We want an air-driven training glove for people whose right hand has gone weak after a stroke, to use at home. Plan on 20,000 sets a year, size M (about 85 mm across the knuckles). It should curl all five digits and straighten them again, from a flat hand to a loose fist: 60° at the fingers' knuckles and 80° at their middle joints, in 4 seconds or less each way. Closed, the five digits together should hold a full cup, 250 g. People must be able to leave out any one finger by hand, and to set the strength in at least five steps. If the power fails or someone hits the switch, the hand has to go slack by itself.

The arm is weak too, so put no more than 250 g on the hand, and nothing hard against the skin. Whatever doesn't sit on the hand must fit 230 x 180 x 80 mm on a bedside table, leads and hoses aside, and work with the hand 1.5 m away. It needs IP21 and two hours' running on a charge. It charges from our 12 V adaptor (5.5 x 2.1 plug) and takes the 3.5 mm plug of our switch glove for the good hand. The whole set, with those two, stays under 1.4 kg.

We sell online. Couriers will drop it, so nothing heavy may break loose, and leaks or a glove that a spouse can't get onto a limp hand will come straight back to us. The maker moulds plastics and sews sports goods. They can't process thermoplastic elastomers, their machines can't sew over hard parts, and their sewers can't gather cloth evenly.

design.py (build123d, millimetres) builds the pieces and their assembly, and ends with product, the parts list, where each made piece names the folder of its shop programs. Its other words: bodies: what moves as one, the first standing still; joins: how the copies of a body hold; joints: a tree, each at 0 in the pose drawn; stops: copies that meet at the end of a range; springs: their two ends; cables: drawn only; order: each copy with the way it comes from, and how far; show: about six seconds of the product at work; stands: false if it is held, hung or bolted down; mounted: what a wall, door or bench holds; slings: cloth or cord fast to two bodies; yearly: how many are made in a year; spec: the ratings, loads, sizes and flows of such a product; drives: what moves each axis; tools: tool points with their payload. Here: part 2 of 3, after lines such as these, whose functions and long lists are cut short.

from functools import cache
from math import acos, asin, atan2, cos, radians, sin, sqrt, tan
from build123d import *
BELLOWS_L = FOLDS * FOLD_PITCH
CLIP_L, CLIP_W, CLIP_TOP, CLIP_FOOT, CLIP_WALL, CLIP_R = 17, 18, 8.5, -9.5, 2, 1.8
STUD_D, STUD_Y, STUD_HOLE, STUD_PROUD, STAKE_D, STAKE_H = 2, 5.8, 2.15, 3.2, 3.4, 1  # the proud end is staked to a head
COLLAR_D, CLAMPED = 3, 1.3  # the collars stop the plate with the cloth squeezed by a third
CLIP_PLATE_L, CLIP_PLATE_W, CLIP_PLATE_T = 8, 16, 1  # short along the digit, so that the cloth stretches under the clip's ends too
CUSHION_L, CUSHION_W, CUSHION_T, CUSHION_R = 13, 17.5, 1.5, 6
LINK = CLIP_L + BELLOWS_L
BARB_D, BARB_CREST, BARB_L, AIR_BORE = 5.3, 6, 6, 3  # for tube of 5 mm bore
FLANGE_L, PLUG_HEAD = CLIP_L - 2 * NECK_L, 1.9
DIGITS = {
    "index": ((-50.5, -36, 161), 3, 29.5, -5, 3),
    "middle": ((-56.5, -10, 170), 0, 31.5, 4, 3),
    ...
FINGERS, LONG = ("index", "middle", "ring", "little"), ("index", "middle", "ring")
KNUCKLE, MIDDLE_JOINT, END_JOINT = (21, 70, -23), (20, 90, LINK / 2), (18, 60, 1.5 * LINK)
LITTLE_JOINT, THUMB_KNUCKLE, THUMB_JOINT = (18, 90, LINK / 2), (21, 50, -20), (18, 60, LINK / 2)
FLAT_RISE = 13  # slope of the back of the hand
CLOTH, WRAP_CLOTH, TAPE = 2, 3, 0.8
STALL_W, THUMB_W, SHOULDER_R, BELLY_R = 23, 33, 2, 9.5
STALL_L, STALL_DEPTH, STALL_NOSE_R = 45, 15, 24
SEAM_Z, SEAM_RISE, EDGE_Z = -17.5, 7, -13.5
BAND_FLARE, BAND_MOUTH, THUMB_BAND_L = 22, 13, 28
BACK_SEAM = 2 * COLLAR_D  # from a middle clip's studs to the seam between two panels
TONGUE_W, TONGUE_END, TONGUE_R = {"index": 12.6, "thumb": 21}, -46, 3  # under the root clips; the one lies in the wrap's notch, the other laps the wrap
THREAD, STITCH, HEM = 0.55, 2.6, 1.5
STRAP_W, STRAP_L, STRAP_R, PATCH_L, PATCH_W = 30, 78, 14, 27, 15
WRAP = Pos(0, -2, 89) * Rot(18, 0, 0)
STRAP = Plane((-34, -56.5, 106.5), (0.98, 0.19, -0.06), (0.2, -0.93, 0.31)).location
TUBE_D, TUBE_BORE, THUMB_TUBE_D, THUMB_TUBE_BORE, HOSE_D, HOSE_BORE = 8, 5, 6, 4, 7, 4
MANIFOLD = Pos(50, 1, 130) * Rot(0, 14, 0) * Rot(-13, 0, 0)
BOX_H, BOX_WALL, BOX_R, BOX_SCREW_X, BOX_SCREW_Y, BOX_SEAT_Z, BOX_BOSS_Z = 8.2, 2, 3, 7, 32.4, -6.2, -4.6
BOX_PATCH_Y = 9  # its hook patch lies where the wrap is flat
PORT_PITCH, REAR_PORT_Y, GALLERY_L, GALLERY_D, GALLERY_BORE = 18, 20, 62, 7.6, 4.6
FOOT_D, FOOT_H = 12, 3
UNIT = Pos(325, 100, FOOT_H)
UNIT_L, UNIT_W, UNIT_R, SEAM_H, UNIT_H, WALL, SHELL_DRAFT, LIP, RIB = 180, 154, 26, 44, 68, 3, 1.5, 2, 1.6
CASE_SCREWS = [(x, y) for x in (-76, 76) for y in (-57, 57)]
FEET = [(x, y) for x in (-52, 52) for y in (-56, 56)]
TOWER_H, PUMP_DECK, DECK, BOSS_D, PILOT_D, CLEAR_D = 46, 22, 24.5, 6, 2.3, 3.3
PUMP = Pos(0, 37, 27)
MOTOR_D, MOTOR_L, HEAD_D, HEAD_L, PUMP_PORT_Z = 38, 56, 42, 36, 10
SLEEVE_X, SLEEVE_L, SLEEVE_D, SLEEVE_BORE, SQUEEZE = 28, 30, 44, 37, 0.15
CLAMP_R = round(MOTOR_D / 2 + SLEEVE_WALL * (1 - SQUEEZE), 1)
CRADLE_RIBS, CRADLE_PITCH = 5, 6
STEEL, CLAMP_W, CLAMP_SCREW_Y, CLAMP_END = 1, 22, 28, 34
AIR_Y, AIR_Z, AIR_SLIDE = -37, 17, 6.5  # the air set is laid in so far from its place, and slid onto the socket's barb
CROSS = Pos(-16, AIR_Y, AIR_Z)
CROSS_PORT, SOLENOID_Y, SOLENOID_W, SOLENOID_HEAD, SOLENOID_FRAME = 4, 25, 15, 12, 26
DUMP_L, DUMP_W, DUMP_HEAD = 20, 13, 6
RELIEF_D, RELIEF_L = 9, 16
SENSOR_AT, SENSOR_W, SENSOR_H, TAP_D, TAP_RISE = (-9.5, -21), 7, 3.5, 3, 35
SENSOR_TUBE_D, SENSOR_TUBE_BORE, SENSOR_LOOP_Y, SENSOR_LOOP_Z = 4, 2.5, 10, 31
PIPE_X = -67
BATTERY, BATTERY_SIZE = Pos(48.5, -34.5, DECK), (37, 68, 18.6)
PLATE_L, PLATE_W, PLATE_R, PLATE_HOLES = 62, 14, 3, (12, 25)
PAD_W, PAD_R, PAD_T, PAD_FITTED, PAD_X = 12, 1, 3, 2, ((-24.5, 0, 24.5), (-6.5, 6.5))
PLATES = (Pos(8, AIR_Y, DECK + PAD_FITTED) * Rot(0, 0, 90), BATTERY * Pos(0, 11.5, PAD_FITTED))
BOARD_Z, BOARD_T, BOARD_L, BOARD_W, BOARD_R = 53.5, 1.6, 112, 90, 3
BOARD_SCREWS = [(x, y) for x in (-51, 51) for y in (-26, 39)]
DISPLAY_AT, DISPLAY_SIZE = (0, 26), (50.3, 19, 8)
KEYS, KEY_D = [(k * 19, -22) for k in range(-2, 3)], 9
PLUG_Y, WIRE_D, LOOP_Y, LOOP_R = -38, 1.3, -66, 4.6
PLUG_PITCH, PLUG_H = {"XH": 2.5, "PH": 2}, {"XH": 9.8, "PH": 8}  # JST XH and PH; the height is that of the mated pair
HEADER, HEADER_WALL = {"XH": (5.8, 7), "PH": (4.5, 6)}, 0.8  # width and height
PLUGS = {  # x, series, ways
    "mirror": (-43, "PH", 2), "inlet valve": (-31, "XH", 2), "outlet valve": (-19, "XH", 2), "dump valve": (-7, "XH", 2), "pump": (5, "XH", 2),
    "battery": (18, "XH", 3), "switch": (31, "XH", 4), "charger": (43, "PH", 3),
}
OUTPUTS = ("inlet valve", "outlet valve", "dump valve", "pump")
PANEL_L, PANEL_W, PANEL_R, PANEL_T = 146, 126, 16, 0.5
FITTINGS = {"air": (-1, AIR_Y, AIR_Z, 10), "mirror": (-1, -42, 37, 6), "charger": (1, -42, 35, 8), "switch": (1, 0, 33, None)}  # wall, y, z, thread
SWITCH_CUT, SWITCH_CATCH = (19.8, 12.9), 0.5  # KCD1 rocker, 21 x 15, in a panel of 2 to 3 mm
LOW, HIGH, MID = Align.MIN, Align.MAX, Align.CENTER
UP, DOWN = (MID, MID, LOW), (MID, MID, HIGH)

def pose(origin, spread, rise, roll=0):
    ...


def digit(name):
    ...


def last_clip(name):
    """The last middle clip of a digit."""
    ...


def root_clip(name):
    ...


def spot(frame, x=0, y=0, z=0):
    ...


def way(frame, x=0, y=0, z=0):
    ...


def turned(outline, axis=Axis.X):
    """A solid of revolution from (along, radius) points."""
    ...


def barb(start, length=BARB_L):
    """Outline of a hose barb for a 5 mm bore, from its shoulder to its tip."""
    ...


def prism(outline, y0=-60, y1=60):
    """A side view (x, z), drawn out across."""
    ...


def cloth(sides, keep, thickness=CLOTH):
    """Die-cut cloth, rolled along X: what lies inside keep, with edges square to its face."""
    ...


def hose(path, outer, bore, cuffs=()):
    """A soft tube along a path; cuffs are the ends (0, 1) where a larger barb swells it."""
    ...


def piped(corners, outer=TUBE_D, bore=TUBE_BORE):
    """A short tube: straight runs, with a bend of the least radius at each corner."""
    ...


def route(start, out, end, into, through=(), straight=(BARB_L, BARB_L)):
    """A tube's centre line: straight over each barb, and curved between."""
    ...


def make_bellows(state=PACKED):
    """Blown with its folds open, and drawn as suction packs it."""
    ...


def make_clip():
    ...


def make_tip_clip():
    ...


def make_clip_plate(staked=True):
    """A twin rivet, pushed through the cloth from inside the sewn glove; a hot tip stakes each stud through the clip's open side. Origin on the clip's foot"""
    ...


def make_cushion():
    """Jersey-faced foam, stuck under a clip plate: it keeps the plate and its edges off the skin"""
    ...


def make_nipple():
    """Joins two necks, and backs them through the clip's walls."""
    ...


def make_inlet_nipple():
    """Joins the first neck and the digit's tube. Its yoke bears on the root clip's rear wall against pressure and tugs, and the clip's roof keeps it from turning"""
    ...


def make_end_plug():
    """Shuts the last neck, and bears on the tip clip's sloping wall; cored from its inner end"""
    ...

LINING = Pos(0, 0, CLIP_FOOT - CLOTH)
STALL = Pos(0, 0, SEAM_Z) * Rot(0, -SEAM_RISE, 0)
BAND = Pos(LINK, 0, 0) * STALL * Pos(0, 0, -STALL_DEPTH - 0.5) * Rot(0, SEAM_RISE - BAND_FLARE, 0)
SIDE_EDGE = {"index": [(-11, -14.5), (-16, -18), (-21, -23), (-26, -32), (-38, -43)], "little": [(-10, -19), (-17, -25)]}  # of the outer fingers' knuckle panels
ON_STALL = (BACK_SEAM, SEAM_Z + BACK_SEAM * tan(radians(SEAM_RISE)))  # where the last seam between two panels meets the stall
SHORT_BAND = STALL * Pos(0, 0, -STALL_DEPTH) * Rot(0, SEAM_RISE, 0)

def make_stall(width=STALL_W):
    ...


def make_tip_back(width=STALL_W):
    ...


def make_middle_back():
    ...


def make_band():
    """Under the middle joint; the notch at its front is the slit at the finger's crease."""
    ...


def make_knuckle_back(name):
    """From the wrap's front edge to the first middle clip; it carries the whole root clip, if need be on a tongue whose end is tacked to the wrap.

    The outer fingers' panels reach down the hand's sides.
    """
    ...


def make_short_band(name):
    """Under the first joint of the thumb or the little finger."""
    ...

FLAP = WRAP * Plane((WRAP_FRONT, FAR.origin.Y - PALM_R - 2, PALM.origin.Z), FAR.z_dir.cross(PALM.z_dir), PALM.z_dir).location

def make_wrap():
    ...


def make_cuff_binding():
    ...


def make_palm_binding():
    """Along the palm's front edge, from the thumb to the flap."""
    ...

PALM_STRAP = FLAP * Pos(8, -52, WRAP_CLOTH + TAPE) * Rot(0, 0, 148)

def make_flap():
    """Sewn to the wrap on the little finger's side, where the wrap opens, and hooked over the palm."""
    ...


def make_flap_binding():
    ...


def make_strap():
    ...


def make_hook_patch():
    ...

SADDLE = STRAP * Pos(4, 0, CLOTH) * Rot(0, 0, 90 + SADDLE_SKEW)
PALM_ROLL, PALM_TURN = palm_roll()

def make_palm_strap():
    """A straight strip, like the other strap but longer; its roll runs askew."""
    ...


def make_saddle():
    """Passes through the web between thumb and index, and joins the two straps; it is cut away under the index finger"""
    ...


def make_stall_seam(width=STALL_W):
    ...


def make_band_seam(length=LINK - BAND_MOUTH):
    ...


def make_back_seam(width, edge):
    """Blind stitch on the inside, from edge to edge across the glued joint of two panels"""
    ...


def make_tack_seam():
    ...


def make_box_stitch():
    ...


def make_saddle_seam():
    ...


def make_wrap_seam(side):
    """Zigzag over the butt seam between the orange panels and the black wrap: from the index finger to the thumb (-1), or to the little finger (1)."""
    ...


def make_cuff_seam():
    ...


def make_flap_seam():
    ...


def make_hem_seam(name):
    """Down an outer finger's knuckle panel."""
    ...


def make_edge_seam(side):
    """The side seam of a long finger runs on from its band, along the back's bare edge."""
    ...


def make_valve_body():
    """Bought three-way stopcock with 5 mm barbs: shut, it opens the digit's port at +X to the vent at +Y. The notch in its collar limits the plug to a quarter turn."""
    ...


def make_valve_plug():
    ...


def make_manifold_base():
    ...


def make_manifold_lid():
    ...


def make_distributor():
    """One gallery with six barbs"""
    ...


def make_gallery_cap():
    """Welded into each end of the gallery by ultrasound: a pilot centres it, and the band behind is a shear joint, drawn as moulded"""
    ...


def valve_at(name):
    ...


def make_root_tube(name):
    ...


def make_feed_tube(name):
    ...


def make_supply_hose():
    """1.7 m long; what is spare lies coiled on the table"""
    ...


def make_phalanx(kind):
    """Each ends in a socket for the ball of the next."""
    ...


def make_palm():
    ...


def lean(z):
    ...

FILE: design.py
def shell_body(end, inset=0.0, wall=0.0):
    """The unit from its seam down to 0 or up to UNIT_H; inset draws in the sides, wall the floor or roof."""
    far = end + (wall if end < SEAM_H else -wall)
    with BuildPart() as body:
        with BuildSketch(Plane.XY.offset(SEAM_H)):
            RectangleRounded(UNIT_L - 2 * inset, UNIT_W - 2 * inset, UNIT_R - inset)
        extrude(amount=far - SEAM_H, taper=SHELL_DRAFT)
        fillet(body.faces().sort_by(Axis.Z)[0 if end < SEAM_H else -1].edges(), 7 - wall)
    return body.part


def lip(play=0.0):
    """The lower shell's tongue; with play, the upper shell's rebate."""
    with BuildPart() as tongue:
        with BuildSketch(Plane.XY.offset(SEAM_H)):
            inset = WALL / 2 + 0.1 - play
            RectangleRounded(UNIT_L - 2 * inset, UNIT_W - 2 * inset, UNIT_R - inset)
            if not play:
                RectangleRounded(UNIT_L - 2 * WALL, UNIT_W - 2 * WALL, UNIT_R - WALL, mode=Mode.SUBTRACT)
        extrude(amount=LIP + play)
    return tongue.part


def fitting(name):
    """On the outer face of an end wall, Z outward."""
    side, y, z, _ = FITTINGS[name]
    return Pos(side * (UNIT_L / 2 - lean(z)), y, z) * Rot(0, side * (90 + SHELL_DRAFT), 0) * Rot(0, 0, 90)


def wall_hole(name, reach=0.5):
    side, y, z, thread = FITTINGS[name]
    depth = WALL + 0.5
    with BuildPart() as hole:
        with BuildSketch(Plane((side * (UNIT_L / 2 - lean(z) - depth), y, z), (0, 1, 0), (side, 0, 0))):
            Circle(thread / 2 + 0.15) if thread else Rectangle(*SWITCH_CUT)
        extrude(amount=depth + reach)
    return hole.part


def boss(foot, top, pilot_end):
    """A boss for a 2.9 thread-forming screw, with a lead-in."""
    out, flare = (1 if top > foot else -1), abs(top - foot) * tan(radians(0.6))
    return turned([(foot, 0), (foot, BOSS_D / 2 + flare), (top, BOSS_D / 2), (top, 1.5), (top - out * 0.5, PILOT_D / 2), (pilot_end, PILOT_D / 2 - 0.15), (pilot_end, 0)], Axis.Z)


def rests(length, width, top):
    """Two ribs under a bought unit."""
    with BuildPart() as ribs:
        with BuildSketch(Plane.XY.offset(top)):
            with GridLocations(length / 2, 1, 2, 1):
                Rectangle(RIB, width)
        extrude(amount=WALL - 0.2 - top, taper=-0.6)
    return ribs.solids()


def fence(length, width, top, rest):
    """Low walls round a bought unit, and its rests."""
    with BuildPart() as walls:
        with BuildSketch(Plane.XY.offset(top)):
            Rectangle(length + 2 * RIB, width + 2 * RIB)
        extrude(amount=WALL - 0.2 - top, taper=-0.6)
        with BuildSketch(Plane.XY.offset(top)):
            Rectangle(length + 0.4, width + 0.4)
        extrude(amount=WALL - 0.2 - top, taper=0.6, mode=Mode.SUBTRACT)
        add(rests(length, width + 1, rest))
    return walls.part


def pump_cradle():
    with BuildPart() as cradle:
        with BuildSketch(Plane.XY.offset(PUMP_DECK - 4)):
            with GridLocations(CRADLE_PITCH, 1, CRADLE_RIBS, 1):
                Rectangle(RIB, SLEEVE_D + 4)
            Rectangle(RIB, 2 * CLAMP_SCREW_Y - BOSS_D + RIB)  # the middle rib ties the clamp's two bosses
        extrude(amount=WALL - 0.2 - PUMP_DECK + 4, taper=-0.6)
        with Locations((0, 0, PUMP.position.Z)):
            Cylinder(CLAMP_R, SLEEVE_L, rotation=(0, 90, 0), mode=Mode.SUBTRACT)
    return cradle.solids()


SOLENOIDS = [CROSS * Pos(0, side * SOLENOID_Y, 0) * Rot(90 + 90 * side, 0, 0) for side in (1, -1)]  # inlet, outlet
STUB_L = SOLENOID_Y - SOLENOID_W / 2 - CROSS_PORT
DUMP = CROSS * Pos(CROSS_PORT + STUB_L, 0, 0)
TEE, RELIEF = (CROSS * Pos(-k * (STUB_L + 2 * CROSS_PORT), 0, 0) * Rot(rise, 0, 0) for k, rise in ((1, TAP_RISE), (2, 0)))
STUBS = [at * Rot(0, 0, turn) * Pos(CROSS_PORT, 0, 0) for at, turn in ((CROSS, 90), (CROSS, -90), (CROSS, 0), (CROSS, 180), (TEE, 180))]
SENSOR = Pos(*SENSOR_AT, BOARD_Z)
CLAMP_SCREWS = [PUMP * Pos(SLEEVE_X, side * CLAMP_SCREW_Y, PUMP_DECK - PUMP.position.Z) for side in (-1, 1)]
CLAMP_SCREWS += [plate * Pos(side * x, 0, 0) for plate, x in zip(PLATES, PLATE_HOLES) for side in (-1, 1)]


def flat(frame):
    return Pos(frame.position.X, frame.position.Y, 0)


def shell_fittings():
    """All that stands on the lower shell's floor."""
    tower = turned([(WALL - 0.2, 0), (WALL - 0.2, 5.5), (TOWER_H, 5), (TOWER_H, 0)], Axis.Z)
    solenoid = fence(SOLENOID_HEAD + SOLENOID_FRAME + AIR_SLIDE, SOLENOID_W, AIR_Z - TUBE_D / 2 - 0.5, DECK - SOLENOID_W)
    return [
        *[Pos(x, y, 0) * tower for x, y in CASE_SCREWS],
        *[flat(at) * boss(WALL - 0.2, at.position.Z, WALL + 1) for at in CLAMP_SCREWS],
        *[flat(at * Pos((SOLENOID_FRAME + AIR_SLIDE) / 2, 0, 0)) * solenoid for at in SOLENOIDS],
        *[flat(DUMP * Pos(DUMP_L / 2, 0, 0)) * rib for rib in rests(DUMP_L, DUMP_W, DECK - SOLENOID_W)],
        flat(BATTERY) * Rot(0, 0, 90) * fence(BATTERY_SIZE[1], BATTERY_SIZE[0], 12.5, DECK - BATTERY_SIZE[2]),
        *[flat(PUMP * Pos(SLEEVE_X, 0, 0)) * rib for rib in pump_cradle()],
    ]


def screw_well():
    return turned([(0, 0), (0, 3.7), (TOWER_H - WALL, 3.2), (TOWER_H - WALL, CLEAR_D / 2), (TOWER_H, CLEAR_D / 2), (TOWER_H, 0)], Axis.Z)


def floor_openings():
    """Screw wells, and vents that let the pump breathe and cool its motor."""
    with BuildPart() as vents:
        with BuildSketch():
            with Locations((-44, 6), (-14, PUMP.position.Y)):
                with GridLocations(5, 1, 6, 1):
                    SlotOverall(24, 2, rotation=90)
        extrude(amount=WALL)
    return [Pos(x, y, 0) * screw_well() for x, y in CASE_SCREWS] + list(vents.solids())


def make_lower_shell():
    with BuildPart() as shell:
        add(shell_body(0))
        add(shell_body(0, WALL, WALL), mode=Mode.SUBTRACT)
        add(lip())
        add(shell_fittings())
        add(floor_openings(), mode=Mode.SUBTRACT)
        add([wall_hole(name) for name in FITTINGS], mode=Mode.SUBTRACT)
    return shell.part


def make_upper_shell():
    roof = UNIT_H - WALL
    with BuildPart() as shell:
        add(shell_body(UNIT_H))
        add([shell_body(UNIT_H, WALL, WALL), lip(0.2)], mode=Mode.SUBTRACT)
        with Locations(*CASE_SCREWS):
            add(boss(roof + 0.2, TOWER_H, roof - 1))
        with Locations(*BOARD_SCREWS):
            add(boss(roof + 0.2, BOARD_Z + BOARD_T, roof - 1))
        with BuildSketch(Plane.XY.offset(UNIT_H)):
            RectangleRounded(PANEL_L + 0.6, PANEL_W + 0.6, PANEL_R + 0.3)
        extrude(amount=-PANEL_T, mode=Mode.SUBTRACT)
        with BuildSketch(Plane.XY.offset(UNIT_H)):
            with Locations(DISPLAY_AT):
                RectangleRounded(DISPLAY_SIZE[0] + 2, DISPLAY_SIZE[1] + 2, 1.5)
        extrude(amount=-WALL, mode=Mode.SUBTRACT)
    return shell.part


def make_panel():
    """Smoked film over the display and the five touch keys; glued all over, it shuts the roof's only opening against drips."""
    with BuildPart() as panel:
        with BuildSketch():
            RectangleRounded(PANEL_L, PANEL_W, PANEL_R)
        extrude(amount=PANEL_T)
    return panel.part


# ---------------------------------------------------------------- pump unit: air
def nozzle(shoulder):
    """A barb along X with its bore."""
    return turned([(shoulder - 0.5, AIR_BORE / 2), (shoulder - 0.5, BARB_D / 2), *barb(shoulder)[1:], (shoulder + BARB_L, AIR_BORE / 2)])


def make_pump():
    """555-size diaphragm pump: head toward -X, suction port below."""
    with BuildPart() as pump:
        add(turned([(-HEAD_L, 0), (-HEAD_L, HEAD_D / 2 - 1), (1 - HEAD_L, HEAD_D / 2), (-14, HEAD_D / 2), (0, MOTOR_D / 2 + 0.5), (0, MOTOR_D / 2), (MOTOR_L - 1, MOTOR_D / 2), (MOTOR_L, MOTOR_D / 2 - 1), (MOTOR_L, 6.5), (MOTOR_L + 3, 6.5), (MOTOR_L + 3, 0)]))
        with Locations(*[Pos(0, 0, side * PUMP_PORT_Z) * Rot(0, 0, 180) for side in (-1, 1)]):
            add(nozzle(HEAD_L))
        with Locations(*[(MOTOR_L, side * 13, 0) for side in (-1, 1)]):
            Box(5, 0.5, 2.8, align=(LOW, MID, MID))
    return pump.part


def make_pump_sleeve():
    """40 Shore A, drawn free. Clamp and cradle squeeze its stretched wall by 15 %, with about 90 N on each foot, which bears 220."""
    with BuildPart() as sleeve:
        with BuildSketch(Plane.YZ):
            Circle(SLEEVE_D / 2)
            Circle(SLEEVE_BORE / 2, mode=Mode.SUBTRACT)
        extrude(amount=SLEEVE_L / 2, both=True)
    return sleeve.part


CLAMP_LEG = PUMP.position.Z - PUMP_DECK - 2 * STEEL
CLAMP_FOLDS = ([], [CLAMP_END - CLAMP_R - 2 * STEEL, (STEEL, 90), CLAMP_LEG, (CLAMP_R, -180), CLAMP_LEG, (STEEL, 90), CLAMP_END - CLAMP_R - 2 * STEEL])


def make_pump_clamp():
    """Draws the sleeve down into its cradle; origin at the end of one foot."""
    with BuildPart() as clamp:
        add(cloth(CLAMP_FOLDS, Solid.make_box(CLAMP_W, 100, 100, Plane((-CLAMP_W / 2, -10, -10))), STEEL))
        ends = clamp.edges().filter_by(Axis.Z).group_by(Axis.Y)
        fillet(ends[0] + ends[-1], PLATE_R)
        with Locations(*[(0, CLAMP_END + side * CLAMP_SCREW_Y, 0) for side in (-1, 1)]):
            Cylinder(CLEAR_D / 2, STEEL, align=UP, mode=Mode.SUBTRACT)
    return clamp.part


def make_clamp_plate():
    """The inner holes serve over the solenoids, the outer ones over the battery."""
    with BuildPart() as plate:
        with BuildSketch():
            RectangleRounded(PLATE_L, PLATE_W, PLATE_R)
            with Locations(*[(side * x, 0) for x in PLATE_HOLES for side in (-1, 1)]):
                Circle(CLEAR_D / 2, mode=Mode.SUBTRACT)
        extrude(amount=STEEL)
    return plate.part


def make_clamp_pad():
    """Foam under the clamp plates, squeezed by a third: it takes up the tolerances, and keeps the steel off the cells."""
    with BuildPart() as pad:
        with BuildSketch():
            RectangleRounded(PAD_W, PAD_W, PAD_R)
        extrude(amount=PAD_T)
    return pad.part


def make_solenoid():
    """Three-way valve: the pump's port at -X opens to the vent at +X when off, and to the glove's port at +Y when on."""
    with BuildPart() as valve:
        Box(SOLENOID_HEAD, SOLENOID_W, SOLENOID_W)
        with Locations(((SOLENOID_HEAD + SOLENOID_FRAME) / 2, 0, 0)):
            Box(SOLENOID_FRAME, SOLENOID_W, SOLENOID_W)
            Box(SOLENOID_FRAME - 3, SOLENOID_W, SOLENOID_W - 2.4, mode=Mode.SUBTRACT)
            Cylinder(6, SOLENOID_FRAME - 3, rotation=(0, 90, 0))
        with Locations((SOLENOID_HEAD / 2 + SOLENOID_FRAME, 0, 0)):
            Cylinder(2, 2, rotation=(0, 90, 0), align=UP)
            with Locations(*[(0, side * 5, 0) for side in (-1, 1)]):
                Box(2, 1.5, 0.5, align=(LOW, MID, MID))
        for turn, shoulder in ((180, SOLENOID_HEAD / 2), (90, SOLENOID_W / 2)):
            add(nozzle(shoulder), rotation=(0, 0, turn))
            add(turned([(-AIR_BORE / 2, 0), (-AIR_BORE / 2, AIR_BORE / 2 - 0.1 * (turn == 90)), (shoulder + 1, AIR_BORE / 2 - 0.1 * (turn == 90)), (shoulder + 1, 0)]), rotation=(0, 0, turn), mode=Mode.SUBTRACT)
    return valve.part


def make_dump_valve():
    """Normally open: its spring joins the glove's port at -X to the vent at +X whenever its coil has no current."""
    coil = DUMP_L - DUMP_HEAD - 1.5
    with BuildPart() as valve:
        Box(DUMP_L, DUMP_W, SOLENOID_W, align=(LOW, MID, MID))
        with Locations((DUMP_HEAD + coil / 2, 0, 0)):
            Box(coil, DUMP_W, SOLENOID_W - 2.4, mode=Mode.SUBTRACT)
            Cylinder(6, coil, rotation=(0, 90, 0))
        with Locations((DUMP_L, 0, 0)):
            Cylinder(2, 2, rotation=(0, 90, 0), align=UP)
            with Locations(*[(0, side * 5, 0) for side in (-1, 1)]):
                Box(2, 1.5, 0.5, align=(LOW, MID, MID))
        add(nozzle(0), rotation=(0, 0, 180))
    return valve.part


def make_cross():
    with BuildPart() as cross:
        Box(2 * CROSS_PORT, 2 * CROSS_PORT, 7)
        for turn in (0, 90):
            Cylinder(AIR_BORE / 2 - turn / 900, 2 * CROSS_PORT, rotation=(90, turn, 0), mode=Mode.SUBTRACT)
        with PolarLocations(0, 4):
            add(nozzle(CROSS_PORT))
    return cross.part


def make_stub_tube():
    return hose(Edge.make_line((0, 0, 0), (STUB_L, 0, 0)), TUBE_D, TUBE_BORE)


def through_fitting():
    """A block in the glove's line, with a barb at each end."""
    with BuildPart() as body:
        Box(2 * CROSS_PORT, 2 * CROSS_PORT, 7)
        Cylinder(AIR_BORE / 2, 2 * CROSS_PORT, rotation=(0, 90, 0), mode=Mode.SUBTRACT)
        with PolarLocations(0, 2):
            add(nozzle(CROSS_PORT))
    return body.part


def make_relief_valve():
    radius = RELIEF_D / 2
    with BuildPart() as valve:
        add(through_fitting())
        add(turned([(CROSS_PORT, 0), (CROSS_PORT, 3), (CROSS_PORT + 1.5, radius), (RELIEF_L - 1, radius), (RELIEF_L, radius - 1), (RELIEF_L, 1), (RELIEF_L - 2, 1), (RELIEF_L - 2, 0)]), rotation=(0, 0, 90))
    return valve.part


def tap(shoulder):
    """A spigot along X for the sensor's tube."""
    return turned([(shoulder, TAP_D / 4), (shoulder, TAP_D / 2), (shoulder + BARB_L - 1, TAP_D / 2), (shoulder + BARB_L, TAP_D / 2 - 0.4), (shoulder + BARB_L, TAP_D / 4)])


def make_sensor_tee():
    with BuildPart() as tee:
        add(through_fitting())
        Cylinder(TAP_D / 4, CROSS_PORT, rotation=(-90, 0, 0), align=UP, mode=Mode.SUBTRACT)
        add(tap(CROSS_PORT), rotation=(0, 0, 90))
    return tee.part


def make_pressure_sensor():
    """XGZP6859D, under the board with its spigot downward."""
    with BuildPart() as sensor:
        Box(SENSOR_W, SENSOR_W, SENSOR_H, align=DOWN)
        add(tap(SENSOR_H), rotation=(0, 90, 0))
    return sensor.part


def make_sensor_tube():
    """Its loop is the slack that lets it be pushed on while the upper shell stands open."""
    top, (x, y) = spot(TEE, y=(SENSOR_LOOP_Z - AIR_Z) / sin(radians(TAP_RISE))), SENSOR_AT
    loop = [(*at, SENSOR_LOOP_Z) for at in ((top.X, SENSOR_LOOP_Y), (x, SENSOR_LOOP_Y), (x, y))]
    return piped([spot(TEE, y=CROSS_PORT), top, *loop, spot(SENSOR, z=-SENSOR_H)], SENSOR_TUBE_D, SENSOR_TUBE_BORE)


def make_pump_tube(k):
    """0: suction port to the inlet solenoid; 1: pressure port, over the glove's line, to the outlet solenoid."""
    start, end = spot(PUMP, -HEAD_L, 0, (2 * k - 1) * PUMP_PORT_Z), spot(SOLENOIDS[k], -SOLENOID_HEAD / 2)
    brow = [(PIPE_X, AIR_Y + SOLENOID_Y, start.Z)] * k
    return piped([start, (PIPE_X, start.Y, start.Z), *brow, (PIPE_X, end.Y, end.Z), end])


def make_socket_tube():
    return hose(route(spot(fitting("air"), z=-9), way(fitting("air"), z=-1), spot(RELIEF, -CROSS_PORT), Vector(1, 0, 0), straight=(BARB_L / 2, BARB_L / 2)), TUBE_D, TUBE_BORE)


def make_air_socket():
    """Quick coupling, M10x1 panel thread, without a shut-off, so pulling the plug vents the glove; its latch and O-ring are left off"""
    with BuildPart() as socket:
        add(turned([(6, 3.3), (6, 6.5), (5.5, 7), (0, 7), (0, 5), (-9, 5), (-9, AIR_BORE / 2), (-3, AIR_BORE / 2), (-3, 3), (5.7, 3)], Axis.Z))
        add(nozzle(9), rotation=(0, 90, 0))
    return socket.part


def make_air_plug():
    with BuildPart() as plug:
        add(turned([(-3, AIR_BORE / 2), (-3, 2.6), (-2.5, 3.01), (6, 3.01), (6, 5.5), (14, 5.5), (18, 4.2), (18, AIR_BORE / 2)], Axis.Z))
        add(nozzle(18), rotation=(0, -90, 0))
    return plug.part


# ---------------------------------------------------------------- pump unit: electrics and hardware
def make_board():
    with BuildPart() as board:
        with BuildSketch():
            RectangleRounded(BOARD_L, BOARD_W, BOARD_R)
            with Locations(*BOARD_SCREWS):
                Circle(1.6, mode=Mode.SUBTRACT)
        extrude(amount=BOARD_T)
    return board.part


def make_battery():
    """Two 18650 cells and their protection board, shrink-wrapped; origin on its top."""
    with BuildPart() as pack:
        with BuildSketch(Plane.XZ):
            RectangleRounded(BATTERY_SIZE[0], BATTERY_SIZE[2], 8, align=(MID, HIGH))
        extrude(amount=BATTERY_SIZE[1] / 2, both=True)
    return pack.part


def make_display():
    with BuildPart() as display:
        Box(*DISPLAY_SIZE, align=UP)
    return display.part


def make_touch_spring():
    with BuildPart() as spring:
        add(turned([(0, KEY_D / 2 - 0.4), (0, KEY_D / 2), (UNIT_H - WALL - BOARD_Z - BOARD_T, KEY_D / 2), (UNIT_H - WALL - BOARD_Z - BOARD_T, KEY_D / 2 - 0.4)], Axis.Z))
    return spring.part


def make_connector(name):
    """JST header with its keyed plug, under the board."""
    _, series, ways = PLUGS[name]
    pitch, (width, height) = PLUG_PITCH[series], HEADER[series]
    with BuildPart() as plug:
        Box((ways + 1) * pitch, width, height, align=DOWN)
        Box((ways + 1) * pitch - 2 * HEADER_WALL, width - 2 * HEADER_WALL, PLUG_H[series], align=DOWN)
        with Locations((0, width / 2 - HEADER_WALL, -height)):
            Box(ways * pitch - 1.5, 1, PLUG_H[series] - height, align=DOWN)
    return plug.part


def make_jack(thread, bore):
    with BuildPart() as jack:
        add(turned([(2, bore / 2), (2, thread / 2 + 1), (0, thread / 2 + 1), (0, thread / 2), (-8, thread / 2), (-8, thread / 2 - 0.75), (-13, thread / 2 - 0.75), (-13, 0), (-7, 0), (-7, bore / 2)], Axis.Z))
    return jack.part


def make_switch():
    """A finger at each end snaps behind the wall."""
    catch = SWITCH_CUT[0] / 2 + SWITCH_CATCH
    with BuildPart() as switch:
        Box(21, 15, 2, align=UP)
        Box(19, 12.7, 11, align=DOWN)
        add(prism([(-8.3, 2), (8.3, 2), (8.3, 5), (0, 3.1), (-8.3, 3.1)], -5, 5))
        with PolarLocations(0, 2):
            add(prism([(9.5, -10), (catch, -WALL - 0.6), (catch, -WALL - 0.1), (SWITCH_CUT[0] / 2, -WALL), (SWITCH_CUT[0] / 2, -1), (9.5, -1)], -2.5, 2.5))
        with Locations((-3.5, 0, -11), (3.5, 0, -11)):
            Box(0.8, 4.8, 6, align=DOWN)
    return switch.part


def make_nut(thread, flats, height):
    with BuildPart() as nut:
        with BuildSketch():
            RegularPolygon(flats / 2, 6, major_radius=False)
            Circle(thread / 2, mode=Mode.SUBTRACT)
        extrude(amount=height)
    return nut.part


def make_screw(d, length):
    head, high = 1.9 * d, 0.83 * d
    with BuildPart() as screw:
        add(turned([(-length, 0), (-length, 0.1 * d), (0.8 * d - length, d / 2), (0, d / 2), (0, head / 2), (0.55 * high, head / 2), (high, head / 3), (high, 0)], Axis.Z))
        with BuildSketch(Plane.XY.offset(high)):
            Rectangle(d, 0.25 * d)
            Rectangle(0.25 * d, d)
        extrude(amount=-0.5 * high, mode=Mode.SUBTRACT)
    return screw.part


def make_foot():
    with BuildPart() as foot:
        Cone(FOOT_D / 2 - 1, FOOT_D / 2, FOOT_H, align=DOWN)
    return foot.part


# ---------------------------------------------------------------- assembly
CLIPS = [(name, k) for name in DIGITS for k in range(DIGITS[name][4])]  # k = 0 is the root clip; a bellows lies ahead of each
MIDDLE_CLIPS = [(name, k) for name, k in CLIPS if k]
NUTS = {"air": (10, 16, 5), "charger": (8, 13, 4), "mirror": (6, 10, 3)}
ORANGE, BLACK, SKIN = "#f57c1e fabric", "#1c1c1e fabric", "#e2b79c plastic"


def clip_at(name, k):
    return digit(name) * Pos((k - 1) * LINK, 0, 0)


def throat(name, k):
    """The fingers' clips open to alternate sides, the thumb's to the same side."""
    return Rot(0, 0, 180 * (k == 1 or name == "thumb"))


def band_seam_at(name, side, length=LINK - BAND_MOUTH):
    half = (THUMB_W if name == "thumb" else STALL_W) / 2
    return last_clip(name) * Pos(-length / 2, side * half, SEAM_Z) * Rot(0, 0, 90 + 90 * side)


def nut_at(name):
    return UNIT * fitting(name) * Pos(0, 0, -WALL - NUTS[name][2])


def plug_at(name):
    return BOARD * Pos(PLUGS[name][0], PLUG_Y, 0)


def tip_clip_at(name):
    return last_clip(name) * Pos(LINK, 0, 0)


CLIP_FEET = [at * Pos(0, 0, CLIP_FOOT) for at in [*[clip_at(name, k) for name, k in CLIPS], *map(tip_clip_at, DIGITS)]]
CUSHIONED = [k for k in range(len(CLIP_FEET)) if k != CLIPS.index(("thumb", 0))]  # the wrap lies between the thumb's root plate and the skin
LITTLE_BAND_L = -SIDE_EDGE["little"][0][0]
PATCH_X = STRAP_L - 11 - PATCH_L / 2
PATCHES = [STRAP * Pos(PATCH_X, 0, -TAPE), PALM_STRAP * Pos(PATCH_X, 0, -TAPE), FLAP * Pos(-28, -26, -TAPE), MANIFOLD * Pos(0, BOX_PATCH_Y, -BOX_H - TAPE)]
BOARD = UNIT * Pos(0, 0, BOARD_Z)

if __name__ == "__main__":
    bellows, mid_clip, tip_clip, nipple, end_plug = make_bellows(), make_clip(), make_tip_clip(), make_nipple(), make_end_plug()
    clip_plate, cushion, inlet_nipple = make_clip_plate(), make_cushion(), make_inlet_nipple()
    stall, tip_back, middle_back, band, patch = make_stall(), make_tip_back(), make_middle_back(), make_band(), make_hook_patch()
    stall_seam, band_seam, box_stitch = make_stall_seam(), make_band_seam(), make_box_stitch()
    back_seam, tip_seam, tack_seam = make_back_seam(STALL_W, EDGE_Z), make_back_seam(STALL_W, ON_STALL[1]), make_tack_seam()
    near_seam, far_seam, little_seam = make_edge_seam(1), make_edge_seam(-1), make_band_seam(LITTLE_BAND_L)
    valve_body, valve_plug, cap = make_valve_body(), make_valve_plug(), make_gallery_cap()
    first, second, end = make_phalanx("first"), make_phalanx("second"), make_phalanx("end")
    box_screw, screw, case_screw, foot = make_screw(2.2, 9.5), make_screw(2.9, 9.5), make_screw(2.9, 13), make_foot()
    solenoid, stub, plate, pad, spring, connector = make_solenoid(), make_stub_tube(), make_clamp_plate(), make_clamp_pad(), make_touch_spring(), make_connector("pump")
    assembly = Compound(children=[
        WRAP * make_wrap(),  # Back wrap-1
        WRAP * make_cuff_binding(),  # Back binding-1
        WRAP * make_palm_binding(),  # Palm binding-1

        FLAP * make_flap(),  # Wrist flap-1
        FLAP * Pos(0, 0, WRAP_CLOTH) * make_flap_binding(),  # Flap binding-1
        STRAP * make_strap(),  # Back strap-1
        PALM_ROLL * make_palm_strap(),  # Palm strap-1
        *[at * patch for at in PATCHES],  # Hook patch
        SADDLE * make_saddle(),  # Web saddle-1
        digit("index") * LINING * make_knuckle_back("index"),  # Index knuckle back-1
        digit("middle") * LINING * make_knuckle_back("middle"),  # Middle knuckle back-1
        digit("ring") * LINING * make_knuckle_back("ring"),  # Ring knuckle back-1
        digit("little") * LINING * make_knuckle_back("little"),  # Little knuckle back-1
        digit("thumb") * LINING * make_knuckle_back("thumb"),  # Thumb knuckle back-1
        digit("little") * SHORT_BAND * make_short_band("little"),  # Little band-1
        digit("thumb") * SHORT_BAND * make_short_band("thumb"),  # Thumb band-1
        digit("thumb") * LINING * make_tip_back(THUMB_W),  # Thumb tip back-1
        digit("thumb") * STALL * make_stall(THUMB_W),  # Thumb stall-1
        *[digit(name) * LINING * middle_back for name in LONG],  # Finger back
        *[digit(name) * BAND * band for name in LONG],  # Finger band
        *[last_clip(name) * LINING * tip_back for name in FINGERS],  # Finger tip back
        *[last_clip(name) * STALL * stall for name in FINGERS],  # Finger stall
        *[last_clip(name) * STALL * stall_seam for name in FINGERS],  # Stall seam
        digit("thumb") * STALL * make_stall_seam(THUMB_W),  # Thumb seam-1
        *[band_seam_at(name, side) * band_seam for name in (*LONG, "thumb") for side in (-1, 1)],  # Band seam
        *[band_seam_at("little", side, LITTLE_BAND_L) * little_seam for side in (-1, 1)],  # Little band seam
        *[digit(name) * near_seam for name in LONG],  # Near edge seam
        *[digit(name) * far_seam for name in LONG],  # Far edge seam
        *[digit(name) * LINING * Pos(BACK_SEAM, 0, 0) * back_seam for name in LONG],  # Back seam
        *[last_clip(name) * LINING * Pos(BACK_SEAM, 0, 0) * tip_seam for name in FINGERS],  # Tip back seam
        digit("thumb") * LINING * Pos(BACK_SEAM, 0, 0) * make_back_seam(THUMB_W, ON_STALL[1]),  # Thumb back seam-1
        *[digit(name) * Pos(TONGUE_END + 2 * THREAD, 0, CLIP_FOOT) * tack_seam for name in TONGUE_W],  # Tack seam
        *[at * Pos(PATCH_X, 0, CLOTH) * box_stitch for at in (STRAP, PALM_STRAP)],  # Strap seam
        SADDLE * make_saddle_seam(),  # Saddle seam-1
        WRAP * make_wrap_seam(-1),  # Wrap seam-1
        WRAP * make_wrap_seam(1),  # Knuckle seam-1
        WRAP * make_cuff_seam(),  # Cuff seam-1
        FLAP * make_flap_seam(),  # Flap seam-1
        digit("index") * make_hem_seam("index"),  # Index hem seam-1
        digit("little") * make_hem_seam("little"),  # Little hem seam-1
        *[clip_at(name, k) * throat(name, k) * mid_clip for name, k in CLIPS],  # Clip
        *[tip_clip_at(name) * tip_clip for name in DIGITS],  # Tip clip
        *[at * clip_plate for at in CLIP_FEET],  # Clip plate
        *[CLIP_FEET[k] * Pos(0, 0, -CLAMPED - CLIP_PLATE_T - CUSHION_T) * cushion for k in CUSHIONED],  # Cushion
        *[clip_at(name, k) * Pos(LINK / 2, 0, 0) * bellows for name, k in CLIPS],  # Bellows
        *[root_clip(name) * inlet_nipple for name in DIGITS],  # Inlet nipple
        *[clip_at(name, k) * nipple for name, k in MIDDLE_CLIPS],  # Nipple
        *[tip_clip_at(name) * Pos(-FLANGE_L / 2, 0, 0) * Rot(0, 0, 180) * end_plug for name in DIGITS],  # End plug
        *[valve_at(name) * valve_body for name in DIGITS],  # Valve body
        *[valve_at(name) * valve_plug for name in DIGITS],  # Valve plug
        make_root_tube("index"),  # Index tube-1
        make_root_tube("middle"),  # Middle tube-1
        make_root_tube("ring"),  # Ring tube-1
        make_root_tube("little"),  # Little tube-1
        make_root_tube("thumb"),  # Thumb tube-1
        make_feed_tube("index"),  # Index feed tube-1
        make_feed_tube("middle"),  # Middle feed tube-1
        make_feed_tube("ring"),  # Ring feed tube-1
        make_feed_tube("little"),  # Little feed tube-1
        make_feed_tube("thumb"),  # Thumb feed tube-1
        MANIFOLD * make_manifold_base(),  # Manifold base-1
        MANIFOLD * make_manifold_lid(),  # Manifold lid-1
        MANIFOLD * make_distributor(),  # Distributor-1
        *[MANIFOLD * Pos(0, side * GALLERY_L / 2, 0) * Rot(0, 0, -90 * side) * cap for side in (-1, 1)],  # Gallery cap
        *[MANIFOLD * Pos(BOX_SCREW_X, side * BOX_SCREW_Y, BOX_SEAT_Z) * Rot(180, 0, 0) * box_screw for side in (-1, 1)],  # Manifold screw
        make_supply_hose(),  # Supply hose-1
        make_palm(),  # Hand-1
        *[digit(name) * first for name in LONG],  # First phalanx
        *[digit(name) * second for name in LONG],  # Second phalanx
        digit("little") * make_phalanx("little first"),  # Little phalanx-1
        digit("thumb") * make_phalanx("thumb first"),  # Thumb phalanx-1
        *[last_clip(name) * end for name in DIGITS],  # End phalanx
        UNIT * make_lower_shell(),  # Lower shell-1
        UNIT * make_upper_shell(),  # Upper shell-1
        UNIT * Pos(0, 0, UNIT_H - PANEL_T) * make_panel(),  # Panel-1
        *[UNIT * Pos(x, y, 0) * foot for x, y in FEET],  # Foot
        *[UNIT * Pos(x, y, TOWER_H - WALL) * Rot(180, 0, 0) * case_screw for x, y in CASE_SCREWS],  # Case screw
        UNIT * PUMP * make_pump(),  # Pump-1
        UNIT * PUMP * Pos(SLEEVE_X, 0, 0) * make_pump_sleeve(),  # Pump sleeve-1
        UNIT * flat(PUMP) * Pos(SLEEVE_X, -CLAMP_END, PUMP_DECK) * make_pump_clamp(),  # Pump clamp-1
        *[UNIT * at * solenoid for at in SOLENOIDS],  # Solenoid valve
        UNIT * CROSS * make_cross(),  # Cross-1
        *[UNIT * at * stub for at in STUBS],  # Stub tube
        UNIT * DUMP * make_dump_valve(),  # Dump valve-1
        UNIT * RELIEF * make_relief_valve(),  # Relief valve-1
        UNIT * TEE * make_sensor_tee(),  # Sensor tee-1
        UNIT * make_sensor_tube(),  # Sensor tube-1
        UNIT * SENSOR * make_pressure_sensor(),  # Pressure sensor-1
        UNIT * make_pump_tube(0),  # Suction tube-1
        UNIT * make_pump_tube(1),  # Pressure tube-1
        UNIT * make_socket_tube(),  # Socket tube-1
        UNIT * fitting("air") * make_air_socket(),  # Air socket-1
        UNIT * fitting("air") * make_air_plug(),  # Air plug-1
        nut_at("air") * make_nut(*NUTS["air"]),  # Air socket nut-1
        UNIT * BATTERY * make_battery(),  # Battery-1
        *[UNIT * at * plate for at in PLATES],  # Clamp plate
        *[UNIT * at * Pos(x, 0, -PAD_T) * pad for at, row in zip(PLATES, PAD_X) for x in row],  # Clamp pad
        *[UNIT * at * Pos(0, 0, STEEL) * screw for at in CLAMP_SCREWS],  # Clamp screw
        BOARD * make_board(),  # Control board-1
        *[BOARD * Pos(x, y, 0) * Rot(180, 0, 0) * screw for x, y in BOARD_SCREWS],  # Board screw
        BOARD * Pos(*DISPLAY_AT, BOARD_T) * make_display(),  # Display-1
        *[BOARD * Pos(x, y, BOARD_T) * spring for x, y in KEYS],  # Touch spring
        *[plug_at(name) * connector for name in OUTPUTS],  # Connector
        plug_at("battery") * make_connector("battery"),  # Battery connector-1
        plug_at("switch") * make_connector("switch"),  # Switch connector-1
        plug_at("charger") * make_connector("charger"),  # Charger connector-1
        plug_at("mirror") * make_connector("mirror"),  # Mirror connector-1
        UNIT * fitting("switch") * make_switch(),  # Main switch-1
        UNIT * fitting("charger") * make_jack(8, 5.6),  # Charging jack-1
        nut_at("charger") * make_nut(*NUTS["charger"]),  # Charging jack nut-1
        UNIT * fitting("mirror") * make_jack(6, 3.6),  # Mirror jack-1
        nut_at("mirror") * make_nut(*NUTS["mirror"]),  # Mirror jack nut-1
    ])


# ---------------------------------------------------------------- product
def made(name, material, finish, **more):
    return {name: {"folder": name.lower().replace(" ", "_"), "material": material, "finish": finish, **more}}


def bought(name, what, material=None, finish=None, **more):
    return {name: {"bought": what, **({"material": material} if material else {}), **({"finish": finish} if finish else {}), **more}}


def copies(name, count):
    return [f"{name}-{k + 1}" for k in range(count)]


def put(names, toward=None, travel=30):
    return {"put": [names] if isinstance(names, str) else names, **({"from": toward, "travel": travel} if toward else {})}


def sewn(name):
    return {"put": [name], "in_place": "threaded"}


def panel_thread(d, pitch, length):
    return [{"male": True, "d": d, "pitch": pitch, "from": [0, 0, 0], "to": [0, 0, -length]}]


DUMMY = "dummy hand, jointed silicone, right, size M"
STOPCOCK = "three-way stopcock, 5 mm barbs, vents the outlet when shut"
COUPLING = "quick coupling for air, panel M10x1, 5 mm barbs"
pieces = {}
for entry in [
    *[made(name, "foam", BLACK) for name in ("Back wrap", "Wrist flap")],  # loop-faced neoprene
    *[bought(name, "binding tape 12 mm", "fabric", "#2b2b2e fabric") for name in ("Back binding", "Palm binding", "Flap binding")],
    *[bought(f"{name} seam", "polyester sewing thread", "fabric", "#c8560f fabric") for name in (
        "Stall", "Thumb", "Band", "Little band", "Near edge", "Far edge", "Back", "Tip back", "Thumb back", "Tack", "Strap", "Saddle", "Wrap", "Knuckle", "Index hem", "Little hem")],
    *[bought(f"{name} seam", "polyester sewing thread", "fabric", BLACK) for name in ("Cuff", "Flap")],
    made("Hook patch", "fabric", BLACK),
    *[made(name, "foam", ORANGE) for name in ("Back strap", "Palm strap", "Web saddle", "Thumb band", "Little band", "Finger band")],  # fabric-faced neoprene
    # The backs are glove neoprene faced with stretch jersey, cut with its stretch along the digit: 12 N at most draw a 50 mm strip out by half.
    *[made(f"{name} back", "foam", ORANGE) for name in ("Finger", "Finger tip", "Thumb tip", *[f"{name.title()} knuckle" for name in DIGITS])],
    made("Cushion", "foam", BLACK),
    *[made(name, "fabric", ORANGE) for name in ("Finger stall", "Thumb stall")],  # polyester spacer knit, which keeps the shape that it is heat-set in
    # The bellows are of polyester elastomer, 60 MPa at most, blown by an outside moulder.
    made("Bellows", "TPE", "#2a2a2c rubber", flexible=True),
    *[made(name, "ABS", "#303033 plastic") for name in ("Clip", "Tip clip", "Nipple", "Inlet nipple", "End plug", "Manifold base", "Manifold lid", "Distributor", "Gallery cap")],
    made("Clip plate", "ABS", "#303033 plastic", set=True),
    bought("Valve body", STOPCOCK, "PC", "white plastic"),
    bought("Valve plug", STOPCOCK, "HDPE", "white plastic"),
    *[bought(f"{name.title()} tube", "silicone tube 5 x 8", "silicone", "#2a2a2c rubber", tube=TUBE_D) for name in DIGITS],
    *[bought(f"{name.title()} feed tube", "silicone tube 5 x 8", "silicone", "#2a2a2c rubber", tube=TUBE_D) for name in FINGERS],
    bought("Thumb feed tube", "silicone tube 4 x 6", "silicone", "#2a2a2c rubber", tube=THUMB_TUBE_D),
    bought("Supply hose", "silicone hose 4 x 7", "silicone", "#2a2a2c rubber", tube=HOSE_D),
    bought("Manifold screw", "TAPPING 2.2x9.5"),
    *[bought(name, DUMMY, "silicone", SKIN, prop=True) for name in ("Hand", "First phalanx", "Second phalanx", "Little phalanx", "Thumb phalanx", "End phalanx")],
    made("Lower shell", "ABS", "#303033 plastic"),
    made("Upper shell", "ABS", "#f57c1e plastic"),
    made("Panel", "PC", "smoked clear"),
    made("Pump sleeve", "rubber EPDM", "black rubber"),
    *[made(name, "galvanised steel DX51D", "zinc steel") for name in ("Pump clamp", "Clamp plate")],
    made("Clamp pad", "foam", "black rubber"),
    made("Control board", "FR4", "green"),
    bought("Pump", "diaphragm air pump 555 with DC motor, 7.4 V 7 W, 8 L/min, +120/-60 kPa", "mild steel S235", "zinc steel", grams=250),
    bought("Solenoid valve", "three-way solenoid air valve 7.4 V 1.5 W", "mild steel S235", "zinc steel", grams=24),
    bought("Cross", "barbed cross 5 mm", "PP", "white plastic"),
    bought("Dump valve", "normally open solenoid exhaust valve 7.4 V 0.5 W, +/-100 kPa, 5 mm barb", "mild steel S235", "zinc steel", grams=14),
    bought("Relief valve", "in-line relief valve 100 kPa, 5 mm barbs", "acetal (POM)", "white plastic"),
    bought("Sensor tee", "barbed reducing tee 5 x 2.5 x 5 mm", "PP", "white plastic"),
    bought("Sensor tube", "silicone tube 2.5 x 4", "silicone", "white rubber", tube=SENSOR_TUBE_D),
    bought("Pressure sensor", "pressure sensor XGZP6859D, -100 to +100 kPa, I2C", "PPS-GF40", "black plastic"),
    *[bought(name, "silicone tube 5 x 8", "silicone", "white rubber", tube=TUBE_D) for name in ("Stub tube", "Suction tube", "Pressure tube", "Socket tube")],
    bought("Air socket", COUPLING, "acetal (POM)", "white plastic", threads=panel_thread(10, 1, 9)),
    bought("Air plug", COUPLING, "acetal (POM)", "white plastic"),
    bought("Air socket nut", "ISO4035 M10x1"),
    bought("Battery", "lithium-ion battery pack 2S 18650, 7.4 V 3400 mAh, with protection board and thermistor", "PVC", "blue plastic", grams=100),
    bought("Display", "LED display CC56-12SRWA, four digits", "PC", "white plastic", grams=8),
    bought("Touch spring", "touch key spring 9 x 12, nickel-plated", "spring steel", "nickel", grams=0.3),
    bought("Connector", "JST XH connector, 2 ways, 3 A", "PA6", "white plastic"),
    bought("Battery connector", "JST XH connector, 3 ways, 3 A", "PA6", "white plastic"),
    bought("Switch connector", "JST XH connector, 4 ways, 3 A", "PA6", "white plastic"),
    bought("Charger connector", "JST PH connector, 3 ways, 2 A", "PA6", "white plastic"),
    bought("Mirror connector", "JST PH connector, 2 ways, 2 A", "PA6", "white plastic"),
    bought("Main switch", "SWITCH rocker"),
    bought("Charging jack", "JACK 5.5x2.1"),
    bought("Charging jack nut", "ISO4035 M8x1"),
    bought("Mirror jack", "panel jack 3.5 mm, M6x0.5", "brass C360", "nickel", threads=panel_thread(6, 0.5, 8)),
    bought("Mirror jack nut", "ISO4035 M6x0.5"),
    *[bought(name, "TAPPING 2.9x9.5") for name in ("Clamp screw", "Board screw")],
    bought("Case screw", "TAPPING 2.9x13"),
    bought("Foot", f"FOOT {FOOT_D}x{FOOT_H}"),
]:
    pieces.update(entry)

# The sensor holds 90 kPa at the top step, the relief valve opens at 100, and the pump stalls at 120.
# A bellows is held only at its necks, so it arches, and its thrust line sinks toward the joint as that bends: its torque falls evenly with the angle.
# The slotted cloth takes its share, by its width and the joint's depth. A middle joint is left with 0.19 N m at 30 deg, 0.12 at 60 and 0.06 at 90.
PUMP_PRESSURE = 0.12
RATED_ARCH, PEAK_ARCH = (252, 1.8), (267, 1.9)  # at 90 and 100 kPa: N mm on a straight joint, and the loss for each degree
CLOTH_RATE = {STALL_W: {18: 13, 20: 21, 21: 26}, THUMB_W: {18: 20, 21: 42}}  # N mm a radian
STROKE_SECONDS = 2.5  # about 210 cm3 of free air, at 5 of the pump's 8 L/min


def torque(arch, cloth_rate, reach):
    """N m at the end of a joint's stroke, where it is least."""
    straight, loss = arch
    return round((straight - loss * reach - cloth_rate * radians(reach)) / 1000, 3)


# The glove has no pivots: each hinge is a joint of the wearer, with the cloth bending over it
# Both its necks snap through a clip's throat into the seat that presses them on a spigot. The stalls and bands fold round the finger.
bodies, joints, drives, slings, joins, stops, tools, flows = {"palm": []}, [], [], [], [], [], [], []
springs, groups, sewing, riveting, piping = [], [], [], [], []
for i, (name, (_, spread, rise, roll, count)) in enumerate(DIGITS.items()):
    n, title, long = i + 1, name.title(), name in LONG
    start = CLIPS.index((name, 0))
    clips = [f"Clip-{start + k + 1}" for k in range(count)] + [f"Tip clip-{n}"]
    feet = [*range(start, start + count), len(CLIPS) + i]
    plates = [f"Clip plate-{foot + 1}" for foot in feet]
    nipples = [f"Inlet nipple-{n}", *[f"Nipple-{MIDDLE_CLIPS.index((name, k)) + 1}" for k in range(1, count)], f"End plug-{n}"]
    folds = [f"Bellows-{start + k + 1}" for k in range(count)]
    backs = [f"{title} knuckle back-1", *[f"Finger back-{n}"] * long, "Thumb tip back-1" if name == "thumb" else f"Finger tip back-{n}"]
    loop = f"Finger band-{n}" if long else f"{title} band-1"
    bones = [f"First phalanx-{n}", f"Second phalanx-{n}", f"End phalanx-{n}"] if long else [f"{title} phalanx-1", f"End phalanx-{n}"]
    pocket = "Thumb stall-1" if name == "thumb" else f"Finger stall-{n}"
    links = ["palm", f"{name} first", *[f"{name} second"] * long, f"{name} end"]
    axes = [("knuckle", *(THUMB_KNUCKLE if name == "thumb" else KNUCKLE)), *[("middle joint", *MIDDLE_JOINT)] * long, ("end joint", *{"little": LITTLE_JOINT, "thumb": THUMB_JOINT}.get(name, END_JOINT))]
    across = way(digit(name) if name == "thumb" else pose((0, 0, 0), spread, rise), y=1)
    for k, (joint, depth, reach, along) in enumerate(axes):
        reach += round(rise - FLAT_RISE) * (k == 0 and name != "thumb")
        bodies[links[k + 1]] = [clips[k + 1], plates[k + 1], nipples[k + 1], folds[k], bones[k], *backs[k + 1 : k + 2]]
        joints.append({"name": f"{name} {joint}", "type": "hinge", "on": links[k], "moves": links[k + 1], "at": spot(digit(name), along, 0, -depth), "axis": across, "range": [0, reach], "flexes": backs[k]})
        rated, peak = (torque(arch, CLOTH_RATE[THUMB_W if name == "thumb" else STALL_W][depth], reach) for arch in (RATED_ARCH, PEAK_ARCH))
        drives.append({"joint": f"{name} {joint}", "by": [backs[k], folds[k]], "rated": rated, "peak": peak, "speed": round(reach / STROKE_SECONDS)})
        springs.append({"copy": folds[k], "from": [links[k], spot(clip_at(name, k), CLIP_L / 2)], "to": [links[k + 1], spot(clip_at(name, k), CLIP_L / 2 + BELLOWS_L)]})
        joins += [[folds[k], other, "press"] for other in (clips[k + 1], nipples[k + 1])]
        joins += [[backs[k], following, "sew"] for following in backs[k + 1 : k + 2]]
    joins += [[plate, frame, "stake"] for plate, frame in zip(plates, clips)]  # with the cloth shut in between them on the collars
    butts = ["Thumb back seam-1"] if name == "thumb" else [*[f"Back seam-{n}"] * long, f"Tip back seam-{n}"]
    hems = [f"Near edge seam-{n}", f"Far edge seam-{n}"] * long
    for k, seam in [*enumerate(butts), *[(0, seam) for seam in hems]]:
        bodies[links[k + 1]].append(seam)
        joins += [[seam, back, "sew"] for back in backs[k : k + 2]]
    joins += [[backs[0], "Back wrap-1", "sew"], [pocket, backs[-1], "sew"]]
    seams = ["Thumb seam-1", "Band seam-7", "Band seam-8"] if name == "thumb" else [f"Stall seam-{n}", *([f"Band seam-{2 * n - side}" for side in (1, 0)] if long else copies("Little band seam", 2))]
    bodies[links[-1]] += [pocket, seams[0]]
    slings += [[piece, *links[-2:]] for piece in (pocket, seams[0])]
    joins += [[seams[0], pocket, "sew"], [seams[0], backs[-1], "sew"]]
    bodies[links[-2]] += [loop, *seams[1:]]
    slings += [[piece, *links[-3:-1]] for piece in (loop, *seams[1:])]
    joins += [[seam, piece, "sew"] for seam in seams[1:] for piece in (loop, backs[-2])] + [[loop, backs[-2], "sew"], [loop, pocket, "sew"]]
    tools.append({"on": clips[-1], "at": spot(last_clip(name), LINK, 0, SEAM_Z - STALL_DEPTH + 6), "payload_kg": 0.05})

    valve, body, plug = valve_at(name), f"Valve body-{n}", f"Valve plug-{n}"
    bodies[f"{name} plug"] = [plug]
    joints.append({"name": f"{name} valve", "type": "hinge", "on": "palm", "moves": f"{name} plug", "at": valve.position, "axis": way(valve, z=1), "range": [0, 90], "holds_by": [plug, body]})
    stops += [{"joint": f"{name} valve", "at": angle, "between": [plug, body]} for angle in (0, 90)]
    joins += [[f"{title} tube-1", other, "press"] for other in (nipples[0], body)] + [[f"{title} feed tube-1", other, "press"] for other in (body, "Distributor-1")]
    flows.append({"of": "air", "bar": PUMP_PRESSURE * 10, "in": spot(UNIT * PUMP, -HEAD_L - 3, 0, PUMP_PORT_Z), "out": spot(last_clip(name), LINK / 2), "open": {f"{name} valve": 0}, "shut": {f"{name} valve": 90}, "bore": 2.5})

    steps = [put(nipples[0])]
    for k in range(count):
        steps += [put(folds[k], way(digit(name), 1), 15), put(nipples[k + 1], way(digit(name), 1), 15)]
    steps += [put(clips[k], way(clip_at(name, k) * throat(name, k), y=-1), 20) for k in range(count)] + [put(clips[-1], way(digit(name), y=1), 20)]
    stitching = [put(backs[0]), *[put(back, way(digit(name), 1)) for back in backs[1:]], *map(sewn, butts + hems)]
    stitching += [*[put(under, way(digit(name), z=-1)) for under in (pocket, loop)], *map(sewn, seams + [f"{title} hem seam-1"] * (name in SIDE_EDGE))]
    groups += [{"group": f"{name} chain", "steps": steps}, {"group": f"{name} cloth", "steps": stitching}]
    sewing.append(put(f"@{name} cloth", way(digit(name), 0.3, 0, 1), 60))
    riveting.append(put(f"@{name} chain", way(digit(name), z=1), 40))
    for foot, plate in zip(feet, plates):  # each plate rides on a flat anvil, in through the stall's mouth or under the thumb's tongue, and up through cloth and clip
        at, drop = CLIP_FEET[foot], CLOTH + CLIP_WALL + STUD_PROUD
        if foot in CUSHIONED:
            pad = f"Cushion-{CUSHIONED.index(foot) + 1}"
            bodies[links[feet.index(foot)]].append(pad)
            joins.append([pad, plate, "glue"])
            groups.append({"group": f"rivet {foot + 1}", "steps": [put(plate), put(pad, way(at, z=-1), 10)]})
            mouth = spot(digit(name), 0 if long else -LINK, 0, CLIP_FOOT) - at.position
            riveting.append({"put": [f"@rivet {foot + 1}"], "path": [way(at, z=-drop), *[mouth] * (foot in feet[-2:]), way(at, z=-LINK)]})
        else:
            riveting.append({"put": [plate], "path": [way(at, z=-drop), way(at, y=LINK)]})
    piping += [put(f"{title} tube-1", way(root_clip(name), -1), 15), put([body, plug], way(valve, -1), 15)]

joins += [[a, b, "sew"] for a, b in (
    ("Wrist flap-1", "Back wrap-1"), ("Back binding-1", "Back wrap-1"), ("Palm binding-1", "Back wrap-1"), ("Flap binding-1", "Wrist flap-1"),
    ("Web saddle-1", "Thumb knuckle back-1"), ("Back strap-1", "Web saddle-1"), ("Palm strap-1", "Web saddle-1"),
    ("Hook patch-1", "Back strap-1"), ("Hook patch-2", "Palm strap-1"), ("Hook patch-3", "Wrist flap-1"),
    ("Strap seam-1", "Back strap-1"), ("Strap seam-2", "Palm strap-1"), ("Saddle seam-1", "Web saddle-1"), ("Wrap seam-1", "Back wrap-1"), ("Knuckle seam-1", "Back wrap-1"),
    *[(f"Tack seam-{k + 1}", panel) for k, name in enumerate(TONGUE_W) for panel in (f"{name.title()} knuckle back-1", "Back wrap-1")],
    ("Cuff seam-1", "Back binding-1"), ("Flap seam-1", "Flap binding-1"), ("Index hem seam-1", "Index knuckle back-1"), ("Little hem seam-1", "Little knuckle back-1"),
)]
joins += [[patch, loops, "sew"] for patch, loops in zip(copies("Hook patch", 4), ("Back wrap-1", "Wrist flap-1", "Back wrap-1", "Back wrap-1"))]
joins += [["Hook patch-4", "Manifold base-1", "glue"], ["Panel-1", "Upper shell-1", "glue"], *[[foot, "Lower shell-1", "glue"] for foot in copies("Foot", 4)]]
PADS = {"Clamp plate-1": copies("Clamp pad", 3), "Clamp plate-2": ["Clamp pad-4", "Clamp pad-5"]}
joins += [[pad, plate, "glue"] for plate, pads in PADS.items() for pad in pads]
joins += [[cap, "Distributor-1", "weld"] for cap in copies("Gallery cap", 2)]
joins += [[tube, end, "press"] for tube, *ends in (
    ("Supply hose-1", "Distributor-1", "Air plug-1"), ("Socket tube-1", "Air socket-1", "Relief valve-1"), ("Stub tube-1", "Cross-1", "Solenoid valve-1"),
    ("Stub tube-2", "Cross-1", "Solenoid valve-2"), ("Stub tube-3", "Cross-1", "Dump valve-1"), ("Stub tube-4", "Cross-1", "Sensor tee-1"),
    ("Stub tube-5", "Sensor tee-1", "Relief valve-1"), ("Sensor tube-1", "Sensor tee-1", "Pressure sensor-1"), ("Suction tube-1", "Pump-1", "Solenoid valve-1"),
    ("Pressure tube-1", "Pump-1", "Solenoid valve-2"), ("Pump sleeve-1", "Pump-1"),
) for end in ends]
joins += [["Pump clamp-1", "Pump sleeve-1", "clamp"], ["Main switch-1", "Lower shell-1", "snap"]]
ON_BOARD = ["Display-1", *copies("Touch spring", 5)]
UNDER_BOARD = ["Pressure sensor-1", *copies("Connector", len(OUTPUTS)), *[f"{name.title()} connector-1" for name in PLUGS if name not in OUTPUTS]]
joins += [[part, "Control board-1", "solder"] for part in ON_BOARD + UNDER_BOARD]

TOP, BELOW = [0, 0, 1], [0, 0, -1]
order = [
    {"group": "air set", "steps": [
        put("Cross-1"), put("Stub tube-1", [0, 1, 0]), put("Stub tube-2", [0, -1, 0]), put("Stub tube-3", [1, 0, 0]), put("Dump valve-1", [1, 0, 0]),
        *[put(part, [-1, 0, 0]) for part in ("Stub tube-4", "Sensor tee-1", "Stub tube-5", "Relief valve-1", "Socket tube-1")],
        put("Solenoid valve-1", [0, 1, 0]), put("Solenoid valve-2", [0, -1, 0])]},
    {"group": "pump set", "steps": [put("Pump-1"), put("Pump sleeve-1", [1, 0, 0], 60)]},
    {"group": "board", "steps": [put("Control board-1"), put(ON_BOARD, TOP), put(UNDER_BOARD, BELOW)]},
    {"group": "top", "steps": [put("Upper shell-1"), put("@board", BELOW, 40), put(copies("Board screw", 4), BELOW), put("Panel-1", TOP)]},
    *[{"group": f"plate {k + 1}", "steps": [put(plate), put(pads, BELOW)]} for k, (plate, pads) in enumerate(PADS.items())],
    put("Lower shell-1"),  # the fittings go into the empty shell, where a socket spanner reaches their nuts
    *[step for name, part in (("air", "Air socket"), ("charger", "Charging jack"), ("mirror", "Mirror jack")) for step in (put(f"{part}-1", way(fitting(name), z=1)), put(f"{part} nut-1", way(fitting(name), z=-1)))],
    put("Main switch-1", way(fitting("switch"), z=1)),
    {"put": ["@air set"], "path": [[AIR_SLIDE, 0, 0], [0, 0, 60]]}, put("@pump set", TOP, 60), put("Battery-1", TOP, 60),
    put("Pump clamp-1", TOP, 50), put("@plate 1", TOP, 50), put("@plate 2", TOP, 50), put(copies("Clamp screw", 6), TOP, 50),
    *[{"put": [tube], "path": [[-AIR_SLIDE, 0, 0], [0, 0, 60]]} for tube in ("Suction tube-1", "Pressure tube-1")], put("Sensor tube-1", way(TEE, y=1), BARB_L + 0.5),
    put("@top", TOP, 40), put(copies("Case screw", 4), BELOW, 70), put(copies("Foot", 4), BELOW, 10),
    *groups,
    {"group": "manifold", "steps": [
        put("Distributor-1"), put("Gallery cap-1", way(MANIFOLD, y=-1)), put("Gallery cap-2", way(MANIFOLD, y=1)),
        put([f"{name.title()} feed tube-1" for name in FINGERS], way(MANIFOLD, -1)), put(["Thumb feed tube-1", "Supply hose-1"], way(MANIFOLD, 1), 10),
        put("Manifold base-1", way(MANIFOLD, z=-1), 12), put("Manifold lid-1", way(MANIFOLD, z=1)), put(copies("Manifold screw", 2), way(MANIFOLD, z=-1)),
        put("Hook patch-4", way(MANIFOLD, z=-1), 10), put("Air plug-1", [1, 0, 0])]},
    {"group": "glove", "steps": [  # all the cloth is sewn before any stiff part goes on
        put("Back wrap-1"), put("Back binding-1", [1, 0, 0]), sewn("Cuff seam-1"), put("Palm binding-1", way(WRAP, z=-1)), *sewing,
        *map(sewn, ("Wrap seam-1", "Knuckle seam-1", *copies("Tack seam", 2))),
        put("Hook patch-3", way(FLAP, z=1)), put("Wrist flap-1", way(FLAP, 0, 0.3, 1), 40), put("Flap binding-1", way(FLAP, 0, 0.3, 1), 40),
        put("Hook patch-1", way(STRAP, z=1)), put("Back strap-1", way(STRAP, z=1)), put("Hook patch-2", way(FLAP, z=1)), put("Palm strap-1", way(FLAP, z=1)), put("Web saddle-1", way(SADDLE, y=1)),
        *map(sewn, ("Strap seam-1", "Strap seam-2", "Saddle seam-1", "Flap seam-1")),
        *riveting, *piping, put("@manifold", way(MANIFOLD, 1, 0, 0.3), 40)]},
    put("@glove", [-1, 0, 0], 40),
